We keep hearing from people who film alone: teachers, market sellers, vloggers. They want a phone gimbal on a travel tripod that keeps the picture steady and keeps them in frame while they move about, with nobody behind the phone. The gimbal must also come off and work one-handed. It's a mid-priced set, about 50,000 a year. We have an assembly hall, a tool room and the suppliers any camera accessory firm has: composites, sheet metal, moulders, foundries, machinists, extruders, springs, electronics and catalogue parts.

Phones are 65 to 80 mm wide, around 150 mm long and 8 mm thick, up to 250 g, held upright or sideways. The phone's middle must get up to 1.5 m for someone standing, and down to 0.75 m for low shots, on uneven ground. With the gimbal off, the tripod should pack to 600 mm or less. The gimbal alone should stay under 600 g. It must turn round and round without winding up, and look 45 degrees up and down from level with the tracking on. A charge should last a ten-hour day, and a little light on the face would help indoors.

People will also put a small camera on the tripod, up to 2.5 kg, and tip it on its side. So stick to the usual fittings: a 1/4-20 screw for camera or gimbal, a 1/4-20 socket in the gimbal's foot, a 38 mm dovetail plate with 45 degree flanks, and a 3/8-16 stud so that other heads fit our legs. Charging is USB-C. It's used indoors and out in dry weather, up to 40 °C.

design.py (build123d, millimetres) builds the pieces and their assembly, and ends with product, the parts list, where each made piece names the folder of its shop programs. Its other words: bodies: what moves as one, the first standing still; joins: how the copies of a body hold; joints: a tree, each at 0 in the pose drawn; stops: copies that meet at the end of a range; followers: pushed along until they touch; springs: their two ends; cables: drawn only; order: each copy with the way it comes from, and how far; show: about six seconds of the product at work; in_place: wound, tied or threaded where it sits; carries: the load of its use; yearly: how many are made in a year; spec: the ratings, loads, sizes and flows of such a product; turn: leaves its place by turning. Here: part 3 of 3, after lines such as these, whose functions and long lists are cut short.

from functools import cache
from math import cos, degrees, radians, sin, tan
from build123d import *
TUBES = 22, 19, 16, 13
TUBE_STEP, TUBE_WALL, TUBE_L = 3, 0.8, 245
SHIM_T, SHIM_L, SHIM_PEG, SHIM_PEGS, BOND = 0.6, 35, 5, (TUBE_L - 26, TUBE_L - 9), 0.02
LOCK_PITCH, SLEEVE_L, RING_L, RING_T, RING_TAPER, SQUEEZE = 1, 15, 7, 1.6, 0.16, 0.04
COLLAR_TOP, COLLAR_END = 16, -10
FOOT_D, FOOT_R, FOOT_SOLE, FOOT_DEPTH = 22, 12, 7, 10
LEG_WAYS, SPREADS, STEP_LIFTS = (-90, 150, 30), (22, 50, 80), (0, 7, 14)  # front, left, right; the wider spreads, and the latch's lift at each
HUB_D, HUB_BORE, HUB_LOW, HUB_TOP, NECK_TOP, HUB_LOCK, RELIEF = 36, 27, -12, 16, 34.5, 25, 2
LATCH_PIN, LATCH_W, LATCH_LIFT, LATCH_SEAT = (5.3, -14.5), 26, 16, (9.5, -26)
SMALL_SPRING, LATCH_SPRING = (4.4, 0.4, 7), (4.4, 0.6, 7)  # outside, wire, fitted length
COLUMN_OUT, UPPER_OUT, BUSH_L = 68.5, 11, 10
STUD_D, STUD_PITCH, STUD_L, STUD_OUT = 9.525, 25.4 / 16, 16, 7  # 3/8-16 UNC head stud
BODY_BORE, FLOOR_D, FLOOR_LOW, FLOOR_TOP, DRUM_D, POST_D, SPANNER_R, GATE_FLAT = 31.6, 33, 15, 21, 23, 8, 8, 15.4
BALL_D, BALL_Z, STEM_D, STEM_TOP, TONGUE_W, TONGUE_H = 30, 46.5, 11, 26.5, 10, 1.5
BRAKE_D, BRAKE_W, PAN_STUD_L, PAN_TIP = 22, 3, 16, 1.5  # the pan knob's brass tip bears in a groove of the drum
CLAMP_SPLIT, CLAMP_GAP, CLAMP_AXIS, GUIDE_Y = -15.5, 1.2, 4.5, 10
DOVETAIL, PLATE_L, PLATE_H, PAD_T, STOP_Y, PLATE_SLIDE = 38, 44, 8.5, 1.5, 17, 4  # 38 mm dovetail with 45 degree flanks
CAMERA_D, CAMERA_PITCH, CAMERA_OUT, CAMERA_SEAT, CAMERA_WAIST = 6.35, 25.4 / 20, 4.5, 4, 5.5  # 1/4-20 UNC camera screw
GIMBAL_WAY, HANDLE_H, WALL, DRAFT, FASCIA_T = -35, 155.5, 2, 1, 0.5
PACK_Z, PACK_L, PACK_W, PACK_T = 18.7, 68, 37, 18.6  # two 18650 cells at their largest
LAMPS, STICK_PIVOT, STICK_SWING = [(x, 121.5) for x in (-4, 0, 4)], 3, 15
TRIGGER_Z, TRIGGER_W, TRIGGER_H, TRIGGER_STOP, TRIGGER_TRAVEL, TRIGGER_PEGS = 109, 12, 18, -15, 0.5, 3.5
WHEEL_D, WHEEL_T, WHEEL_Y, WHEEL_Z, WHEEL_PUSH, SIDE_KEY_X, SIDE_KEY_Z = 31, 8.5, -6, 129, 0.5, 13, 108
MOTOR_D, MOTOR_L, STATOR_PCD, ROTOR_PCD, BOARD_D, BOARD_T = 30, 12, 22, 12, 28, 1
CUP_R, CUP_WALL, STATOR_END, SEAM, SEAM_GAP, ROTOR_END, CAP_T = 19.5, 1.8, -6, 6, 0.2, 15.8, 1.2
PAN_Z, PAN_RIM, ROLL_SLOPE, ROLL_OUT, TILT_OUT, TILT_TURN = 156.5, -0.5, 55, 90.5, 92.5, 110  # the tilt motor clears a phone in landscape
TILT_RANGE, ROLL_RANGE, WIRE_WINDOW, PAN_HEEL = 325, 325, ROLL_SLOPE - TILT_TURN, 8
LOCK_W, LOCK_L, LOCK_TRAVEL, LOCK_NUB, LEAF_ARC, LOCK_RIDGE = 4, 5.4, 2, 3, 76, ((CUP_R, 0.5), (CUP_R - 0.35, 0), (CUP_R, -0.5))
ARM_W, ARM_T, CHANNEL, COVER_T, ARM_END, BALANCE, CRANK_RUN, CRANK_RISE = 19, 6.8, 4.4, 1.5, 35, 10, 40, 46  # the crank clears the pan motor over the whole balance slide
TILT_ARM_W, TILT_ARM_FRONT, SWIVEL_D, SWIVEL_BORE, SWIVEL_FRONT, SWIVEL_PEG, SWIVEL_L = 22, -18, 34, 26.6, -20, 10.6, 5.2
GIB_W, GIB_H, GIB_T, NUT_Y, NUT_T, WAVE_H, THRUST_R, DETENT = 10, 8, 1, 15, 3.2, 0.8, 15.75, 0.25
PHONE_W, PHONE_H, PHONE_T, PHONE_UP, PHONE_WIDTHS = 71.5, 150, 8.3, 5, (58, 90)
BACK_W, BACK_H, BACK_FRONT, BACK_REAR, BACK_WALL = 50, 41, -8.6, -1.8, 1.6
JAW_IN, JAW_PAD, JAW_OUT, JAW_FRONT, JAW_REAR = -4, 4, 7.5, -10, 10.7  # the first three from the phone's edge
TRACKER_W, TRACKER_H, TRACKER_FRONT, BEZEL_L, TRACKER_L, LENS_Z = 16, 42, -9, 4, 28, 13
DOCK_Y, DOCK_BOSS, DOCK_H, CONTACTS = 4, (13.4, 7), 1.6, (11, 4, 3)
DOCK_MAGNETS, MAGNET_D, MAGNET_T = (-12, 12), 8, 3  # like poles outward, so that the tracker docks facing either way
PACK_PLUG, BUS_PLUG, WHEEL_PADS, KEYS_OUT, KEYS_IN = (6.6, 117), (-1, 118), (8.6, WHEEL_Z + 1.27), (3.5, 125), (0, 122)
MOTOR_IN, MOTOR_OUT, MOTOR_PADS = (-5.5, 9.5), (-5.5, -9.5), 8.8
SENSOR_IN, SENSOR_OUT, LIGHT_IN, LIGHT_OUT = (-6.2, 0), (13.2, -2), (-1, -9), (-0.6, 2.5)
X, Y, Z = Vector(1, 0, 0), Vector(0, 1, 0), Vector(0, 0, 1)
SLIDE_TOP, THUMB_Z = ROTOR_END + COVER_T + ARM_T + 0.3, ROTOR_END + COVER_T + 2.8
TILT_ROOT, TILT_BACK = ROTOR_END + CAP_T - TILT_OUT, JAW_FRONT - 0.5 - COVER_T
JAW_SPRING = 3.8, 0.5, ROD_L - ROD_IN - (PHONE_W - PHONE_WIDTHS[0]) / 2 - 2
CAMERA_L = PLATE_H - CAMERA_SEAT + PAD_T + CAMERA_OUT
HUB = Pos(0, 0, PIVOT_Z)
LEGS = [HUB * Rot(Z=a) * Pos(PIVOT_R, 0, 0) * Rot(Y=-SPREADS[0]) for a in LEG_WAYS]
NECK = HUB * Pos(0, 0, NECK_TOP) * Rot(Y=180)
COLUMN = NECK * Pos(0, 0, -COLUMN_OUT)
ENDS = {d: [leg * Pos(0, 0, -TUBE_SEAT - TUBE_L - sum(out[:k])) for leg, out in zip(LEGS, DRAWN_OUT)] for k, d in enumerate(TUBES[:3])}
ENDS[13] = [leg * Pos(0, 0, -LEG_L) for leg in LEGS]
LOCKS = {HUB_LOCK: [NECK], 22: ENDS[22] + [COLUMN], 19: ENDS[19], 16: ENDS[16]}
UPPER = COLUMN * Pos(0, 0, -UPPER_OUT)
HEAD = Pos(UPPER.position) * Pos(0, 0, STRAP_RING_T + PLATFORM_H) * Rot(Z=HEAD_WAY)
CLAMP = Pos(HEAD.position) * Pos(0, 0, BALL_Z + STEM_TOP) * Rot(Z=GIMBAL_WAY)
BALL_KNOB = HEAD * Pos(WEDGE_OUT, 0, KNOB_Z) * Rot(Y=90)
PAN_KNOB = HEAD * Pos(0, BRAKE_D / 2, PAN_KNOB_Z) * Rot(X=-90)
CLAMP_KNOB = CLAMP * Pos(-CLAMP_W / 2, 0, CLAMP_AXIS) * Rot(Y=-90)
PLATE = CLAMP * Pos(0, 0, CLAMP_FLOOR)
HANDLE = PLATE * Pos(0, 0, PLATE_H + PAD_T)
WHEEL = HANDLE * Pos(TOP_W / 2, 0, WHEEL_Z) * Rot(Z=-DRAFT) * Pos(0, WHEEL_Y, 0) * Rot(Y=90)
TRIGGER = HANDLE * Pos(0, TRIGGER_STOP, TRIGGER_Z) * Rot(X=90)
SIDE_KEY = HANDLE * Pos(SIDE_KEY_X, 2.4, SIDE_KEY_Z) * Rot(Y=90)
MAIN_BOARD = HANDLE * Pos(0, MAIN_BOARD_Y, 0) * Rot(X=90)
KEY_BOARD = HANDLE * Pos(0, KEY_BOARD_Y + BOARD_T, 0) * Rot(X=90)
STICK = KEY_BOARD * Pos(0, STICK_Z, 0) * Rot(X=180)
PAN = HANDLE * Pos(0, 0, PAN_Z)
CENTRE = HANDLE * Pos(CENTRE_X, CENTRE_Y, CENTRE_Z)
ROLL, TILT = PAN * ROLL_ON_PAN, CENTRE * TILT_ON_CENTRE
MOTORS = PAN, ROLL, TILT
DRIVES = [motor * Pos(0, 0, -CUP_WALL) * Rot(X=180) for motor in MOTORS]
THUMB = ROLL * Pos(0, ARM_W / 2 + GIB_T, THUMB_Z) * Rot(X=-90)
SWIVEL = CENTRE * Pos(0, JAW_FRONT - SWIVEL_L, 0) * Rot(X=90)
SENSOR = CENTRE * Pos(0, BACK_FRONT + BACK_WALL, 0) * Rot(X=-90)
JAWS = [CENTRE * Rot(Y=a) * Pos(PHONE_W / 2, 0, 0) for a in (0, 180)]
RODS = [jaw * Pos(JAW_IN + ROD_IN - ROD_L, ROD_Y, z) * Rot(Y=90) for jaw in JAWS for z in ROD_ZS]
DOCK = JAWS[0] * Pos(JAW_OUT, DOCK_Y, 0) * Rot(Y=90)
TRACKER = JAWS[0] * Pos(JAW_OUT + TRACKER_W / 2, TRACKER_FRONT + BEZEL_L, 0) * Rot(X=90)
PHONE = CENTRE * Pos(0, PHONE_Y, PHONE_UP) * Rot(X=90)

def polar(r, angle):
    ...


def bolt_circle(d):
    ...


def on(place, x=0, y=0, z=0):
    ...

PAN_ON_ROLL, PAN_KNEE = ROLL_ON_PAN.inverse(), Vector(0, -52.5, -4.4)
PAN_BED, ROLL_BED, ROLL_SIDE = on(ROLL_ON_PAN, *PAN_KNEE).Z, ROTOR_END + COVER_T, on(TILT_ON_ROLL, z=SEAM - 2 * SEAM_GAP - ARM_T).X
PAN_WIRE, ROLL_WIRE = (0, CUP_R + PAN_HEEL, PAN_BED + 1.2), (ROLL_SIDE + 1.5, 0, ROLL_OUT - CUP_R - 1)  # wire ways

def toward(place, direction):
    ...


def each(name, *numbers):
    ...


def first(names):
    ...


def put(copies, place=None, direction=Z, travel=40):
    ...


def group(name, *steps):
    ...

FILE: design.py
def joint(name, kind, base, place, axis=Z, span=None, **more):
    """A joint that moves the body of the same name."""
    return {"name": name, "type": kind, "on": base, "moves": name, "at": on(place), "axis": toward(place, axis), **({"range": span} if span else {}), **more}


def stop(name, at, *between):
    return {"joint": name, "at": at, "between": between}

def leads(*runs, count=3):
    """Wires side by side. A run is a body, a place, and points in that place."""
    way = [(body, on(place, *point)) for body, place, *points in runs for point in points]
    headings = [(way[min(n + 1, len(way) - 1)][1] - way[max(n - 1, 0)][1]).normalized() for n in range(len(way))]
    return [{"d": 0.5, "finish": f"{colour} plastic", "through": [[body, at + toward(HANDLE, (side, side, -side)), heading] for (body, at), heading in zip(way, headings)]}
            for side, colour in ((-0.3, "red"), (0, "white"), (0.3, "black"), (0.6, "yellow"))[:count]]


def made(names, material, finish, folder=None, **more):
    return {name: {"folder": folder or name.lower().replace(" ", "_"), "material": material, "finish": finish, **more} for name in names.split(", ")}


def bought(names, what, finish=None, **more):
    return {name: {"bought": what, **({"finish": finish} if finish else {}), **more} for name in names.split(", ")}


def thread(male, d, pitch, start, end, places=((0, 0),)):
    return [{"male": male, "d": d, "pitch": pitch, "from": [x, y, start], "to": [x, y, end]} for x, y in places]


PAINTED, BLACK, GREY, PLASTIC, RUBBER = "#1c1d21 paint", "#1c1d21 anodised aluminium", "#34363a anodised aluminium", "#24272b plastic", "black rubber"
TURNED, EXTRUDED = "aluminium 6061-T6", "aluminium 6063-T6"
pieces, bodies, joins, joints, stops, springs, order = {}, {"frame": ["Hub-1"]}, [], [], [], [], []


def twist_lock(name, base, d, n, place, inner, span):
    """The collar of size d, copy n, and the slide of the tube that it locks."""
    ring, collar, grip = (f"{piece} {d}-{n}" for piece in ("Wedge ring", "Lock collar", "Collar grip"))
    pieces.update(made(f"Wedge ring {d}", "acetal (POM)", "white plastic", flexible=True) | made(f"Collar grip {d}", "rubber EPDM", RUBBER)
                  | made(f"Lock collar {d}", TURNED, BLACK, threads=thread(False, d + TUBE_STEP, LOCK_PITCH, COLLAR_TOP, 0)))
    turns = 1 if place is COLUMN else COLLAR_TOP  # the strap ring stands over the top collar
    bodies[base].append(ring)
    bodies.update({name: [inner], f"{name} lock": [collar, grip]})
    joins.append([grip, collar, "glue"])
    joints.extend([joint(f"{name} lock", "screw", base, place, -Z, [0, 360 * turns], pitch=LOCK_PITCH, comes_out=turns > 1),
                   joint(name, "slide", base, place, -Z, span, after={f"{name} lock": 180}, holds_by=[ring, inner], lifted=name.startswith("leg"))])

def stage(name, base, d, n, outer, inner, end, closed):
    """A tube that slides on two shims in the tube of size d; closed, it stands out by closed."""
    place, shims, sleeve = LOCKS[d][n - 1], each(f"Guide shim {d - TUBE_STEP}", 2 * n - 1, 2 * n), f"Threaded sleeve {d}-{n}"
    out = round((on(end) - on(place)).length, 1)
    twist_lock(name, base, d, n, place, inner, [closed + LOCK_PITCH / 2 - out, TUBE_L - SHIM_L - out])
    pieces.update(made(f"Threaded sleeve {d}", TURNED, BLACK, threads=thread(True, d + TUBE_STEP, LOCK_PITCH, 0, SLEEVE_L))
                  | made(f"Guide shim {d - TUBE_STEP}", "PA6", "white plastic"))
    bodies[base].append(sleeve)
    bodies[name] += shims
    joins.append([sleeve, outer, "glue"])
    stops.append(stop(name, TUBE_L - SHIM_L - out, shims[0], f"Wedge ring {d}-{n}"))
    order.append(group(name, put(inner), *[put(f"{piece} {d}-{n}", end, Z, TUBE_L + 20) for piece in ("Lock collar", "Collar grip", "Wedge ring")],
                       put(shims[0], end, X), put(shims[1], end, -X)))
    return [put(sleeve, end, -Z), put(f"@{name}", end, -Z, TUBE_L)]


for n, leg in enumerate(LEGS, 1):
    name, socket, latch, top = f"leg {n}", f"Leg socket-{n}", f"Angle latch-{n}", f"Leg tube 22-{n}"
    foam = each("Foam sleeve", n) * (n < 3)
    bodies[name] = [socket, top, f"Leg pivot-{n}", f"Latch pin-{n}", f"Latch spring-{n}", *each("Pivot screw", 2 * n - 1, 2 * n), *foam]
    bodies[f"latch {n}"] = [latch]
    joins += [[top, socket, "glue"], [f"Latch pin-{n}", socket, "press"], [f"Foot-{n}", f"Leg tube 13-{n}", "glue"], *[[f, top, "press"] for f in foam]]
    joints += [joint(name, "hinge", "frame", leg, -Y, [-SPREADS[0], SPREADS[2] - SPREADS[0]], after={f"latch {n}": LATCH_LIFT}, lifted=True, holds_by=[f"Friction washer-{2 * n}", socket]),
               joint(f"latch {n}", "hinge", name, leg * Pos(LATCH_PIN[0], 0, LATCH_PIN[1]), Y, [0, LATCH_LIFT])]
    stops.append(stop(name, -SPREADS[0], socket, "Hub-1"))
    springs.append({"copy": f"Latch spring-{n}", "from": [name, on(leg, LATCH_SEAT[0], 0, LATCH_SEAT[1])], "to": [f"latch {n}", on(leg, LATCH_SEAT[0], 0, LATCH_SEAT[1] + LATCH_SPRING[2])]})
    steps, base = [put(socket), put(top, leg, -Z), *[put(f, leg, -Z, TUBE_L) for f in foam], put(f"Latch spring-{n}", leg), put(latch, leg), put(f"Latch pin-{n}", leg, Y)], name
    for d, inner in zip(TUBES, TUBES[1:]):
        steps += stage(f"{name} tube {inner}", base, d, n, f"Leg tube {d}-{n}", f"Leg tube {inner}-{n}", ENDS[inner][n - 1], (FOOT_DEPTH if inner == TUBES[3] else COLLAR_TOP) - COLLAR_END)
        base = f"{name} tube {inner}"
    bodies[base].append(f"Foot-{n}")
    order.append(group(name, *steps, put(f"Foot-{n}", leg, -Z)))

twist_lock("column", "frame", HUB_LOCK, 1, NECK, "Column tube-1", [COLLAR_TOP - COLLAR_END + LOCK_PITCH / 2 - COLUMN_OUT, TUBE_L - COLUMN_OUT - NECK_TOP + HUB_LOW - 7.2])
order.append(group("column", put("Column tube-1"), *stage("upper column", "column", 22, 4, "Column tube-1", "Upper column tube-1", UPPER, -COLLAR_END),
                   put("Strap ring-1", HEAD), put("Platform-1", HEAD), put("Head stud-1", HEAD)))
bodies["column"].append("End cap-1")
bodies["upper column"] += first("Strap ring, Wrist strap, Platform, Head stud, Pan base, Base washer, Base screw")


def stator_side(n):
    return [f"Motor stator-{n}", f"Motor board-{n}", *each("Stator screw", 3 * n - 2, 3 * n - 1, 3 * n)]


def rotor_side(n):
    return [f"Motor rotor-{n}", *each("Rotor screw", 3 * n - 2, 3 * n - 1, 3 * n)]


def fit_motor(n):
    motor = MOTORS[n - 1]
    return [put([f"Motor stator-{n}", f"Motor rotor-{n}"], motor), put(f"Motor board-{n}", motor, -Z), put(stator_side(n)[2:], motor, -Z)]


MOTOR = "brushless gimbal servo motor 30 x 12, hollow shaft, with encoder and thermistor, 7.4 V 0.3 W mean, 12 ohm, 70 N mm/A, 25 N mm continuous, 43 N mm peak"
THREAD_LOCKED = [*map(first, ("Head stud, Platform", "Head floor, Head body", "Base screw, Pan base", "Stem screw, Ball", "Clamp stud, Plate clamp", "Ball knob stud, Ball knob", "Pan knob stud, Pan knob")),
                 *[(f"Pivot screw-{n + 1}", f"Leg pivot-{n // 2 + 1}") for n in range(6)],
                 *[(f"{side} screw-{n + 1}", f"Motor {side.lower()}-{n // 3 + 1}") for side in ("Stator", "Rotor") for n in range(9)]]
EMPTY = {"phone": 250}
RAISED = {"phone": 12}  # the phone swings past the tilt motor as it sits; with the receiver plugged in, it is first slid this far in the jaws
JAW_SPAN = [(width - PHONE_W) / 2 for width in PHONE_WIDTHS]
PHONE_PARTS = first("Phone, Phone sensor, Phone screen") + each("Phone lens", 1, 2, 3)

product = {
    "name": "Phone gimbal on a travel tripod with ball head",
    "yearly": 50000,
    "pieces": {
        **pieces,
        **made("Hub", "aluminium A380", PAINTED, threads=thread(True, HUB_LOCK + TUBE_STEP, LOCK_PITCH, NECK_TOP, HUB_TOP + RELIEF)),
        **made("Leg socket, Angle latch", "aluminium A380", PAINTED),
        **made("Leg tube 22, Leg tube 19, Leg tube 16, Leg tube 13, Column tube, Upper column tube", EXTRUDED, GREY),
        **made("Leg pivot, Pan ring, Base socket", "brass C360", "brass"),
        **made("Clamp spring, Trigger spring", "stainless steel 304", "stainless steel", "small_spring"),
        **made("Slide gib", "stainless spring steel 301", "stainless steel"),
        **made("Foam sleeve", "foam", "#1f2124 rubber"),
        **made("Foot, Plate pad, Jaw pad", "rubber EPDM", RUBBER),
        **made("Ball cup", "acetal (POM)", PLASTIC),
        **made("Axis lock", "acetal (POM)", PLASTIC, flexible=True),  # only its leaves bend
        **made("Column bush, Ball liner", "PA6", PLASTIC),
        **made("Strap ring", "aluminium 5052-H32", BLACK),
        **made("Platform, Pan base, Ball, Ball knob, Pan knob, Clamp knob, Plate clamp, Clamp jaw, Release plate", TURNED, BLACK),
        **made("Head body", TURNED, BLACK, threads=thread(False, FLOOR_D, 1, FLOOR_LOW, FLOOR_TOP)),
        **made("Head floor", "brass C360", "brass", threads=thread(True, FLOOR_D, 1, FLOOR_TOP, FLOOR_LOW)),
        **made("Plain wedge, Tapped wedge", "sintered bronze", "bronze"),
        **made("Front shell, Rear shell, Trigger, Side key, Side wheel, Joystick cap, Motor cap, Rotor cap, Swivel cap, End cap, Right jaw, Left jaw, Tracker shell", "PC-ABS", PLASTIC),
        **made("Pan housing, Pan arm, Roll arm, Tilt arm, Pan arm cover, Roll arm cover, Tilt arm cover, Slide block, Slide cap, Thumb lever, Motor plate, Phone clamp back, Phone clamp lid", "PA6-GF30", PLASTIC),
        **made("Handle grip", "TPE", "#24272b rubber"),
        **made("Keypad", "silicone", RUBBER),
        **made("Fascia", "PC", "black plastic"),
        **made("Wheel bezel", TURNED, "#d2602c anodised aluminium"),
        **made("Tracker bezel", "PC-ABS", "#c8402e plastic"),
        **made("Diffuser", "PC", "white plastic"),
        **made("Latch spring, Jaw spring, Jaw rod", "stainless steel 304", "stainless steel"),
        **made("Main board, Key board, Motor board, Sensor board, Light board", "FR4", "green plastic"),
        **bought("Friction washer", "NYLON M8", "black plastic"),
        **bought("Pivot screw", "ISO7380 M6x8", "stainless steel"),
        **bought("Latch pin", "ISO2338 3x24", "stainless steel"),
        **bought("Guide pin", "ISO2338 3x20", "stainless steel"),
        **bought("Base washer", "ISO7089 M5"),
        **bought("Base screw", "ISO7380 M5x8"),
        **bought("Ball knob stud", "ROD M5x40"),
        **bought("Clamp stud", "ROD M5x30"),
        **bought("Pan knob stud", "set screw M4 x 16 with a brass tip", "stainless steel", material="stainless steel", threads=thread(True, 4, 0.7, PAN_TIP, PAN_STUD_L)),
        **bought("Stem screw", "ISO10642 M5x16"),
        **bought("Stop screw", "ISO4762 M2.5x5", "stainless steel"),
        **bought("Shell screw, Swivel screw", "TAPPING 2.9x9.5"),
        **bought("Board screw", "TAPPING 2.2x6.5"),
        **bought("Stator screw, Rotor screw", "ISO7045 M2x6"),
        **bought("Thumb nut", "ISO4032 M4"),
        **bought("Thumb screw", "ISO4017 M4x12"),
        **bought("Jaw magnet, Tracker magnet", f"MAGNET {MAGNET_D}x{MAGNET_T}"),
        **bought("Wave washer", "wave spring washer 8.4 x 16 x 0.2, 1.1 free, 35 N at 0.8", "steel", material="spring steel", flexible=True),
        **bought("Swivel washer", "fender washer 3.2 x 15 x 1", "zinc steel", material="steel"),
        **bought("Cover screw", "countersunk screw for plastics 2 x 6", "blackened steel", material="steel", threads=thread(True, 2, -0.9, -1, -6)),
        **bought("Head stud", "set screw 3/8-16 UNC x 5/8", "stainless steel", material="stainless steel", threads=thread(True, STUD_D, STUD_PITCH, 0, -STUD_L)),
        **bought("Camera screw", "captive camera screw 1/4-20 UNC", "stainless steel", material="stainless steel", threads=thread(True, CAMERA_D, CAMERA_PITCH, -CAMERA_WAIST, -CAMERA_L)),
        **bought("Wrist strap", "wrist strap of 18 mm webbing", "black fabric", material="fabric", grams=5),
        **bought("Battery pack", "lithium-ion pack 2 x 18650, 7.4 V 2600 mAh, with protection circuit, thermistor and centre tap", "blue plastic", grams=96),
        **bought("Motor stator", MOTOR, "black paint", material="aluminium", grams=14, threads=thread(False, 2, 0.4, 0, 4.2, bolt_circle(STATOR_PCD))),
        **bought("Motor rotor", MOTOR, "black paint", material="aluminium", grams=18, threads=thread(False, 2, 0.4, MOTOR_L, MOTOR_L - 5.2, bolt_circle(ROTOR_PCD))),
        **bought("Slip ring, Slip ring rotor", "capsule slip ring, 3 ways 2 A", "black plastic", grams=1),
        **bought("Encoder", "rotary encoder 11 mm with detents and push switch", "steel", grams=3, threads=thread(True, 7, 0.75, 5, 0)),
        **bought("Encoder shaft", "rotary encoder 11 mm with detents and push switch", "steel", grams=1),
        **bought("Encoder nut", "panel nut M7x0.75", "zinc steel", material="steel", threads=thread(False, 7, 0.75, 0, 2)),
        **bought("Joystick base, Joystick stem", "self-centring thumb stick 13 x 13 with two 10k potentiometers", "black plastic", grams=0.8),
        **bought("Light pipe", "press-fit light pipe 2 x 6", "clear", material="PC"),
        **bought("USB socket", "USB-C receptacle, surface-mounted", "steel", grams=0.5),
        **bought("Jaw contacts", "pogo-pin connector, 5 pins in mirror order: ground, data, supply, data, ground", "black plastic", grams=0.4),
        **bought("Tracker contacts", "pogo-pin connector, 5 pads in mirror order: ground, data, supply, data, ground", "black plastic", grams=0.4),
        **bought("Tracker camera", "camera module with vision processor, 5 to 9 V 0.4 W", "#0c0c12 plastic", grams=4),
        **bought("Phone", "smartphone", "#a4a6a6 paint", grams=190, prop=True),
        **bought("Phone lens, Phone sensor, Phone screen", "smartphone", "#0c0c12 plastic", material="glass", prop=True),
        **bought("Microphone receiver", "USB-C microphone receiver", PLASTIC, grams=6, prop=True),
    },
    "bodies": {
        **bodies,
        "head pan": first("Head body, Head floor, Pan ring, Ball liner, Ball cup, Plain wedge, Tapped wedge"),
        "pan knob": first("Pan knob, Pan knob stud"),
        "ball knob": first("Ball knob, Ball knob stud"),
        "ball": first("Ball, Plate clamp, Stem screw, Clamp stud") + each("Guide pin", 1, 2) + each("Clamp spring", 1, 2),
        "clamp knob": ["Clamp knob-1"],
        "clamp jaw": ["Clamp jaw-1"],
        "handle": first("Release plate, Plate pad, Camera screw, Front shell, Rear shell, Handle grip, Base socket, Battery pack, Main board, USB socket, Key board, Trigger spring, Keypad, Fascia, "
                        "Joystick base, Encoder, Encoder nut, Motor plate, Slip ring") + each("Stop screw", 1, 2) + each("Shell screw", 1, 2, 3, 4) + each("Board screw", 1, 2, 3, 4)
        + each("Light pipe", 1, 2, 3) + stator_side(1),
        "trigger": ["Trigger-1"],
        "side key": ["Side key-1"],
        "joystick": first("Joystick stem, Joystick cap"),
        "wheel": first("Encoder shaft, Side wheel, Wheel bezel"),
        "pan": first("Pan housing, Pan arm, Pan arm cover, Slip ring rotor") + each("Motor cap", 1, 2) + each("Cover screw", 1, 2, 13, 14) + rotor_side(1) + stator_side(2),
        "roll": first("Slide block, Slide cap, Slide gib, Thumb nut") + each("Cover screw", 9, 10, 11, 12) + rotor_side(2),
        "thumb lever": first("Thumb screw, Thumb lever"),
        "balance": first("Roll arm, Roll arm cover") + ["Motor cap-3"] + each("Cover screw", 3, 4) + stator_side(3),
        "tilt": first("Tilt arm, Tilt arm cover, Rotor cap, Swivel cap") + each("Cover screw", 5, 6) + rotor_side(3),
        "swivel": first("Phone clamp back, Phone clamp lid, Sensor board, Wave washer, Swivel washer, Swivel screw") + each("Cover screw", 7, 8) + each("Jaw spring", 1, 2, 3, 4),
        "right jaw": first("Right jaw, Jaw pad, Jaw contacts, Tracker contacts, Tracker shell, Tracker bezel, Diffuser, Light board, Tracker camera")
        + each("Jaw rod", 1, 2) + each("Jaw magnet", 1, 2) + each("Tracker magnet", 1, 2),
        "left jaw": ["Left jaw-1", "Jaw pad-2"] + each("Jaw rod", 3, 4),
        "phone": PHONE_PARTS + ["Microphone receiver-1"],
        **{f"{axis} lock": [f"Axis lock-{n}"] for n, axis in enumerate(("pan", "roll", "tilt"), 1)},
    },
    "joins": joins + [[*first(pair), how] for how, pairs in {
        "glue": ["Column bush, Hub", "End cap, Column tube", "Platform, Upper column tube", "Strap ring, Platform", "Ball liner, Head body", "Pan ring, Head body", "Plate pad, Release plate",
                 "Battery pack, Front shell", "Motor plate, Front shell", "Side wheel, Encoder shaft", "Joystick cap, Joystick stem", "Pan arm cover, Pan arm", "Tilt arm cover, Tilt arm",
                 "Fascia, Rear shell", "Wheel bezel, Side wheel", "Slip ring, Motor stator", "Slip ring rotor, Motor rotor", "Pan housing, Pan arm", "Roll arm cover, Roll arm", "Rotor cap, Tilt arm", "Swivel cap, Tilt arm",
                 "Sensor board, Phone clamp back", "Jaw pad, Right jaw", "Jaw contacts, Right jaw", "Tracker contacts, Tracker shell", "Tracker bezel, Tracker shell", "Diffuser, Tracker bezel",
                 "Tracker camera, Diffuser"],
        "press": ["Microphone receiver, Phone"],
        "overmould": ["Handle grip, Front shell", "Thumb lever, Thumb screw"],
        "solder": ["Joystick base, Key board", "USB socket, Main board"],
        "tie": ["Wrist strap, Strap ring"],  # a loop of webbing, sewn shut through the slot
    }.items() for pair in pairs] + [
        ["Jaw pad-2", "Left jaw-1", "glue"],
        *[[cap, housing, "snap"] for cap, housing in zip(each("Motor cap", 1, 2, 3), first("Pan housing, Pan arm, Roll arm"))],
        *[[pin, "Plate clamp-1", "press"] for pin in each("Guide pin", 1, 2)],
        *[[pipe, "Rear shell-1", "press"] for pipe in each("Light pipe", 1, 2, 3)],
        *[[*pair, "glue"] for pair in THREAD_LOCKED],
        *[join for jaw, tracker in zip(each("Jaw magnet", 1, 2), each("Tracker magnet", 1, 2)) for join in ([jaw, "Right jaw-1", "glue"], [tracker, "Tracker shell-1", "glue"], [tracker, jaw, "magnet"])],
        *[[f"Jaw rod-{n}", "Right jaw-1" if n < 3 else "Left jaw-1", "press"] for n in (1, 2, 3, 4)]],
    "joints": joints + [
        joint("head pan", "hinge", "upper column", HEAD, after={"pan knob": 180}, holds_by=first("Pan knob stud, Pan base")),
        joint("pan knob", "screw", "head pan", PAN_KNOB, Z, [0, 3960], pitch=0.7, comes_out=True),
        joint("ball knob", "screw", "head pan", BALL_KNOB, Z, [0, 3600], pitch=0.8, comes_out=True),
        joint("ball", "ball", "head pan", HEAD * Pos(0, 0, BALL_Z), X, {"tilt": [-35, 35], "lean": [-180, 180], "turn": [-35, 90]}, after={"ball knob": 180}, holds_by=first("Ball cup, Ball")),
        joint("clamp knob", "screw", "ball", CLAMP_KNOB, Z, [0, 6120], pitch=0.8, comes_out=True),
        joint("clamp jaw", "slide", "ball", CLAMP_KNOB, Z, [0, 4]),
        joint("handle", "slide", "ball", PLATE, Y, [-PLATE_SLIDE, PLATE_SLIDE], after={"clamp knob": 360}, holds_by=first("Clamp jaw, Release plate")),
        joint("trigger", "slide", "handle", TRIGGER, -Z, [0, TRIGGER_TRAVEL]),
        joint("side key", "slide", "handle", SIDE_KEY, -Z, [0, 0.4]),
        joint("joystick", "ball", "handle", STICK * Pos(0, 0, STICK_PIVOT), Z, [-STICK_SWING, STICK_SWING], holds_by=first("Joystick base, Joystick stem")),
        joint("wheel", "turn-slide", "handle", WHEEL, -Z, {"slide": [0, WHEEL_PUSH], "turn": [-180, 180]}, holds_by=first("Encoder, Encoder shaft")),
        joint("pan", "hinge", "handle", PAN, holds_by=first("Motor stator, Motor rotor")),
        joint("roll", "hinge", "pan", ROLL, Z, [-ROLL_RANGE / 2, ROLL_RANGE / 2], holds_by=["Motor stator-2", "Motor rotor-2"]),
        joint("thumb lever", "screw", "roll", THUMB, Z, [0, 2520], pitch=0.7, comes_out=True),
        joint("balance", "slide", "roll", ROLL * Pos(0, 0, THUMB_Z), X, [-BALANCE, BALANCE], after={"thumb lever": 180}, holds_by=first("Slide gib, Roll arm")),
        joint("tilt", "hinge", "balance", TILT, Z, [-TILT_RANGE / 2, TILT_RANGE / 2], after={**RAISED, "swivel.turn": 90}, holds_by=["Motor stator-3", "Motor rotor-3"]),
        joint("swivel", "turn-slide", "tilt", SWIVEL, -Z, {"slide": [0, DETENT], "turn": [0, 90]}, after={**RAISED, "swivel.slide": DETENT}, holds_by=first("Wave washer, Tilt arm")),
        joint("right jaw", "slide", "swivel", RODS[0], Z, JAW_SPAN, after=EMPTY),
        joint("left jaw", "slide", "swivel", RODS[2], Z, JAW_SPAN, after=EMPTY),
        joint("phone", "slide", "swivel", PHONE, Y, [0, EMPTY["phone"]], comes_out=True, holds_by=first("Jaw pad, Phone")),
        *[joint(f"{axis} lock", "slide", axis, motor * Pos(-CUP_R, 0, SEAM), -Z, [0, LOCK_TRAVEL], holds_by=[f"Axis lock-{n}", housing])
          for n, axis, motor, housing in zip((1, 2, 3), ("pan", "roll", "tilt"), MOTORS, first("Pan housing, Slide block, Tilt arm"))],
    ],
    "stops": stops + [
        *[stop(name, side * end, *first(pair)) for side in (-1, 1) for name, end, pair in (
            ("roll", ROLL_RANGE / 2, "Slide block, Pan arm"), ("tilt", TILT_RANGE / 2, "Tilt arm, Roll arm"), ("balance", BALANCE, "Roll arm cover, Slide block"))],
        *[stop("swivel.turn", end, *first("Phone clamp back, Tilt arm")) for end in (0, 90)],
        *[stop(f"{side.lower()} jaw", end, copy, "Phone clamp back-1") for side, n in (("Right", 1), ("Left", 3)) for end, copy in zip(JAW_SPAN, (f"{side} jaw-1", f"Jaw rod-{n}"))],
        stop("trigger", 0, *first("Trigger, Front shell")),
    ],
    "followers": [{"joint": "clamp jaw", "between": first("Clamp jaw, Clamp knob"), "toward": 1}],
    "springs": springs + [
        *[{"copy": f"Clamp spring-{n}", "from": ["clamp jaw", on(CLAMP, CLAMP_SPLIT - CLAMP_GAP, y, CLAMP_AXIS)], "to": ["ball", on(CLAMP, CLAMP_SPLIT - CLAMP_GAP + SMALL_SPRING[2], y, CLAMP_AXIS)]}
          for n, y in ((1, -GUIDE_Y), (2, GUIDE_Y))],
        {"copy": "Trigger spring-1", "from": ["handle", on(MAIN_BOARD, 0, TRIGGER_Z + TRIGGER_PEGS, BOARD_T)], "to": ["trigger", on(MAIN_BOARD, 0, TRIGGER_Z + TRIGGER_PEGS, BOARD_T + SMALL_SPRING[2])]},
        *[{"copy": f"Jaw spring-{n}", "from": ["right jaw" if n < 3 else "left jaw", on(rod)], "to": ["swivel", on(rod, z=JAW_SPRING[2])]} for n, rod in enumerate(RODS, 1)],
    ],

    "cables": [
        *leads(("handle", HANDLE, (7, 7, PACK_Z + PACK_L), (10.3, 7, 101), (7, 7, 110)), ("handle", MAIN_BOARD, (*PACK_PLUG, -5), (*PACK_PLUG, -0.5)), count=4),
        *leads(("handle", MAIN_BOARD, (*KEYS_OUT, -0.5), (*KEYS_OUT, -6)), ("handle", KEY_BOARD, (*KEYS_IN, 7), (*KEYS_IN, 1.5))),
        *leads(("handle", MAIN_BOARD, (*WHEEL_PADS, BOARD_T), (*WHEEL_PADS, 4)), ("handle", WHEEL, (0, 0, -WALL - 5)), count=4),
        *[wire for body, drive in zip(("handle", "pan", "balance"), DRIVES) for y, count in ((-1, 4), (1, 3))  # each motor's phases, encoder and thermistor
          for wire in leads((body, drive, (MOTOR_PADS, 2.4 * y, 1.5), (13, 1.5 * y, 1.5), (14.7, y, 0), (14.7, y, -CUP_WALL)), count=count)],
        # Supply, ground and data run from board to board: through the slip ring, the hollow shafts and the arms, to the tracker
        *leads(("handle", MAIN_BOARD, (*BUS_PLUG, -0.5), (*BUS_PLUG, -5), (-3, 135, -6)), ("handle", DRIVES[0], (-3, -3, 12), (*MOTOR_IN, 5), (*MOTOR_IN, 1.5))),
        *leads(("handle", DRIVES[0], (*MOTOR_OUT, 1.5), (-2, -3, 4), (0, 0, 1.5), (0, 0, -CUP_WALL))),
        *leads(("pan", PAN, (0, 0, MOTOR_L), (-0.5, 2.2, 14.8), (-0.5, 8, 15.1), (0, 14, 15), (0, 15.5, MOTOR_L), (0, 16.5, PAN_WIRE[2] + 0.5), Vector(PAN_WIRE) - PAN_HEEL * Y, PAN_WIRE),
               ("pan", ROLL, (0, PAN_KNEE.Y + 8, -3.2), (4, -41, -3.2), (4, -29, -3.2), (0.5, -26, -3.2), (0, -21, -3.3), (0, -16, -3.3)), ("pan", DRIVES[1], (*MOTOR_IN, 1.5))),
        *leads(("pan", DRIVES[1], (*MOTOR_OUT, 1.5), (-2, -3, 3.2), (0, 0, 1)), ("roll", ROLL, (0, 0, ROLL_BED)),
               ("balance", ROLL, (-14, 4.5, THUMB_Z), (ROLL_SIDE + CRANK_RUN + 6, 4.5, THUMB_Z), (ROLL_SIDE + CRANK_RUN - 3, 4, ROLL_BED + 7), (ROLL_SIDE + 6, 0, ROLL_BED + CRANK_RISE - 4), ROLL_WIRE),
               ("balance", TILT, (*polar(16.5, WIRE_WINDOW), 0.4), (*polar(15.5, WIRE_WINDOW), -3)), ("balance", DRIVES[2], (*MOTOR_IN, 1.5))),
        *leads(("balance", DRIVES[2], (*MOTOR_OUT, 1.5), (-2, -3, 3.2), (0, 0, 1)), ("tilt", TILT, (0, 0, MOTOR_L), (*polar(5, 125), 14.6), (*polar(10, 270 - TILT_TURN), 14.2)),
               ("tilt", CENTRE, *[(x, TILT_BACK - 1.7, z) for x, z in ((TILT_ROOT, 0), (-64, -0.3), (-59, -4.5), (-21, -4), (-13, -4))]),
               ("swivel", SENSOR, (-SWIVEL_PEG, 0, -3.5), (-SWIVEL_PEG, 0, 0.5), (*SENSOR_IN, 1.5))),
        *leads(("swivel", SENSOR, (*SENSOR_OUT, 1.5), (7, 2, 3.8), (3, -1, 3.8), (7, -4, 3.8), (18, -4.2, 3.7), (BACK_W / 2, -4.6, 3.7)), ("right jaw", JAWS[0], (JAW_IN + 1, -3, 0), (JAW_PAD, -2.5, 0), (JAW_PAD + 0.7, DOCK_Y - 2.5, 0)),
               ("right jaw", DOCK, (0, 0, DOCK_H - CONTACTS[2]))),
        *leads(("right jaw", DOCK, (0, 0, DOCK_H + CONTACTS[2]), (3, 0, 7)), ("right jaw", TRACKER, (*LIGHT_IN, -1.5))),
        *leads(("right jaw", TRACKER, (*LIGHT_OUT, -1.5), (0, 6, -4), (0, LENS_Z - 4.5, -8)), count=4),
    ],
    "order": order + [
        group("pan base", put("Pan base-1"), put("Pan ring-1", HEAD), put("Head floor-1", HEAD), put("Base washer-1", HEAD), put("Base screw-1", HEAD)),
        group("ball knob", put("Ball knob-1"), put("Ball knob stud-1", BALL_KNOB, -Z)),
        group("pan knob", put("Pan knob-1"), put("Pan knob stud-1", PAN_KNOB, -Z)),
        group("head", put("Head body-1"), put("Ball liner-1", HEAD, -Z, 60), put("Ball-1", HEAD, -Z, 80), put("Ball cup-1", HEAD, -Z), put(first("Plain wedge, Tapped wedge"), HEAD, -Z),
              put("@ball knob", BALL_KNOB), put("@pan base", HEAD, -Z), put("@pan knob", PAN_KNOB), put("Plate clamp-1", CLAMP), put("Stem screw-1", CLAMP),
              put(each("Guide pin", 1, 2) + ["Clamp stud-1"], CLAMP_KNOB), put(each("Clamp spring", 1, 2), CLAMP_KNOB)),
        group("right jaw", put("Right jaw-1"), put(["Jaw contacts-1", *each("Jaw magnet", 1, 2)], DOCK), put("Jaw pad-1", JAWS[0], -X), put(each("Jaw spring", 1, 2), JAWS[0], -X), put(each("Jaw rod", 1, 2), JAWS[0], -X, 60)),
        group("left jaw", put("Left jaw-1"), put("Jaw pad-2", JAWS[1], -X), put(each("Jaw spring", 3, 4), JAWS[1], -X), put(each("Jaw rod", 3, 4), JAWS[1], -X, 60)),
        group("phone clamp", put("Phone clamp back-1"), put("Sensor board-1", CENTRE, Y),
              *[{"put": [what], "path": [toward(jaw, 8 * X), toward(jaw, 20 * Y)]} for what, jaw in zip(("@right jaw", "@left jaw"), JAWS)]),
        # Each arm's lead is laid in before its cover, with both tails out; they are threaded and soldered as the arms meet, and lid and caps go on last
        group("tilt arm", put("Tilt arm-1"), put("Axis lock-3", TILT, -Z), put("Tilt arm cover-1", CENTRE, Y, 10), put(each("Cover screw", 5, 6), CENTRE, Y, 10)),
        group("roll arm", put("Roll arm-1"), *fit_motor(3), put("Roll arm cover-1", ROLL, -Z), put(each("Cover screw", 3, 4), ROLL, -Z), put("@tilt arm", TILT, Z, 20), put(rotor_side(3)[1:], TILT)),
        group("slide block", put("Slide block-1"), put("Thumb nut-1", ROLL), put("Axis lock-2", ROLL, -Z)),
        group("thumb lever", put("Thumb screw-1"), put("Thumb lever-1", THUMB)),
        group("pan arm", put("Pan housing-1"), put("Axis lock-1", PAN, -Z), put("Pan arm-1", PAN), put(each("Cover screw", 13, 14), PAN)),
        group("arms", put(first("Motor stator, Motor rotor")), put(first("Slip ring, Slip ring rotor"), PAN, -Z), put("Motor plate-1", PAN, -Z), *fit_motor(1)[1:], put("@pan arm", PAN), put(rotor_side(1)[1:], PAN),
              *fit_motor(2), put("Pan arm cover-1", ROLL, -Z), put(each("Cover screw", 1, 2), ROLL, -Z),
              put("@slide block", ROLL), put(rotor_side(2)[1:], ROLL), put("@roll arm", ROLL), put("Slide gib-1", ROLL, Z, 15), put("Slide cap-1", ROLL, Z, 15),
              put(each("Cover screw", 9, 10, 11, 12), ROLL, Z, 15), put("@thumb lever", THUMB), put("@phone clamp", CENTRE, Y, 10),
              *[put(what, SWIVEL) for what in first("Wave washer, Swivel washer, Swivel screw")], put("Phone clamp lid-1", CENTRE, Y, 15), put(each("Cover screw", 7, 8), CENTRE, Y, 15),
              put("Swivel cap-1", SWIVEL), put("Rotor cap-1", TILT, Z, 10), put("Motor cap-1", PAN), put("Motor cap-2", ROLL, -Z), put("Motor cap-3", TILT, -Z)),
        group("main board", put("Main board-1"), put("USB socket-1", MAIN_BOARD)),
        group("key board", put("Key board-1"), put(first("Joystick base, Joystick stem"), STICK)),
        group("rear shell", put("Rear shell-1"), *[put(what, HANDLE, -Y) for what in ("Keypad-1", "@key board", each("Board screw", 3, 4), "Side key-1")]),
        group("gimbal", put("Front shell-1"), put("Handle grip-1", HANDLE, -Y),
              *[put(what, HANDLE, Y) for what in ("Trigger-1", "Trigger spring-1", first("Encoder, Encoder shaft"), "@main board", each("Board screw", 1, 2), "Base socket-1", "Battery pack-1", "@arms", "@rear shell",
                                                  each("Shell screw", 1, 2, 3, 4), "Fascia-1", each("Light pipe", 1, 2, 3), "Joystick cap-1")],
              *[put(what, WHEEL) for what in first("Encoder nut, Side wheel, Wheel bezel")],
              *[put(what, PLATE, -Z) for what in ("Plate pad-1", "Release plate-1", "Camera screw-1", each("Stop screw", 1, 2))]),
        group("tracker front", put("Tracker bezel-1"), put("Diffuser-1", TRACKER), put("Tracker camera-1", TRACKER, -Z)),
        group("tracker", put("Tracker shell-1"), put(["Tracker contacts-1", *each("Tracker magnet", 1, 2)], DOCK, -Z), put("Light board-1", TRACKER), put("@tracker front", TRACKER)),
        group("phone", put(PHONE_PARTS), put("Microphone receiver-1", PHONE, -Y)),
        put("Hub-1"), put("Column bush-1", HUB, -Z),
        *[step for n, leg in enumerate(LEGS, 1) for step in (
            put(each("Friction washer", 2 * n - 1, 2 * n), leg, X), put(f"@leg {n}", leg, X - Z, 30), put(f"Leg pivot-{n}", leg, Y, 25),
            put(f"Pivot screw-{2 * n - 1}", leg, -Y, 15), put(f"Pivot screw-{2 * n}", leg, Y, 15))],
        *[put(what, HUB) for what in first("Wedge ring 25, Lock collar 25, Collar grip 25")], put("@column", HUB, Z, TUBE_L), put("End cap-1", HUB, -Z),
        {"put": ["Wrist strap-1"], "in_place": "threaded"}, put("@head", HEAD), put("@gimbal", CLAMP, Z - X, 20), put("Clamp jaw-1", CLAMP_KNOB), put("Clamp knob-1", CLAMP_KNOB),
        put("@tracker", DOCK), put("@phone", PHONE, Y, 120),
    ],
    "show": [
        {"move": {"column lock": 180}, "seconds": 0.3}, {"move": {"column": 90}, "seconds": 0.9}, {"move": {"column lock": 0}, "seconds": 0.3}, {"light": True, "seconds": 0.3},
        {"move": {"pan": 60, "tilt": -20}, "seconds": 1.2}, {"move": {"pan": -120, "roll": 20, "tilt": 5}, "seconds": 1.8}, {"move": {"pan": 0, "roll": 0, "tilt": 0}, "seconds": 1.3},
    ],
    "carries": [{"on": ["Release plate-1"], "newtons": 30}],
    "spec": {"volts": 7.4, "watts": 1.5, "run_hours": 12, "size": [None, None, 1130],
             "mates": [["Camera screw-1", "1/4-20"], ["Base socket-1", "1/4-20"], ["Head stud-1", "3/8-16"], ["Pan base-1", "3/8-16"]],
             "work": [{"drive": axis, "by": "motor", "out": axis, "travel": travel, "newtons": 20, "rated": 43} for axis, travel in (("roll", ROLL_RANGE), ("tilt", TILT_RANGE))]},
}
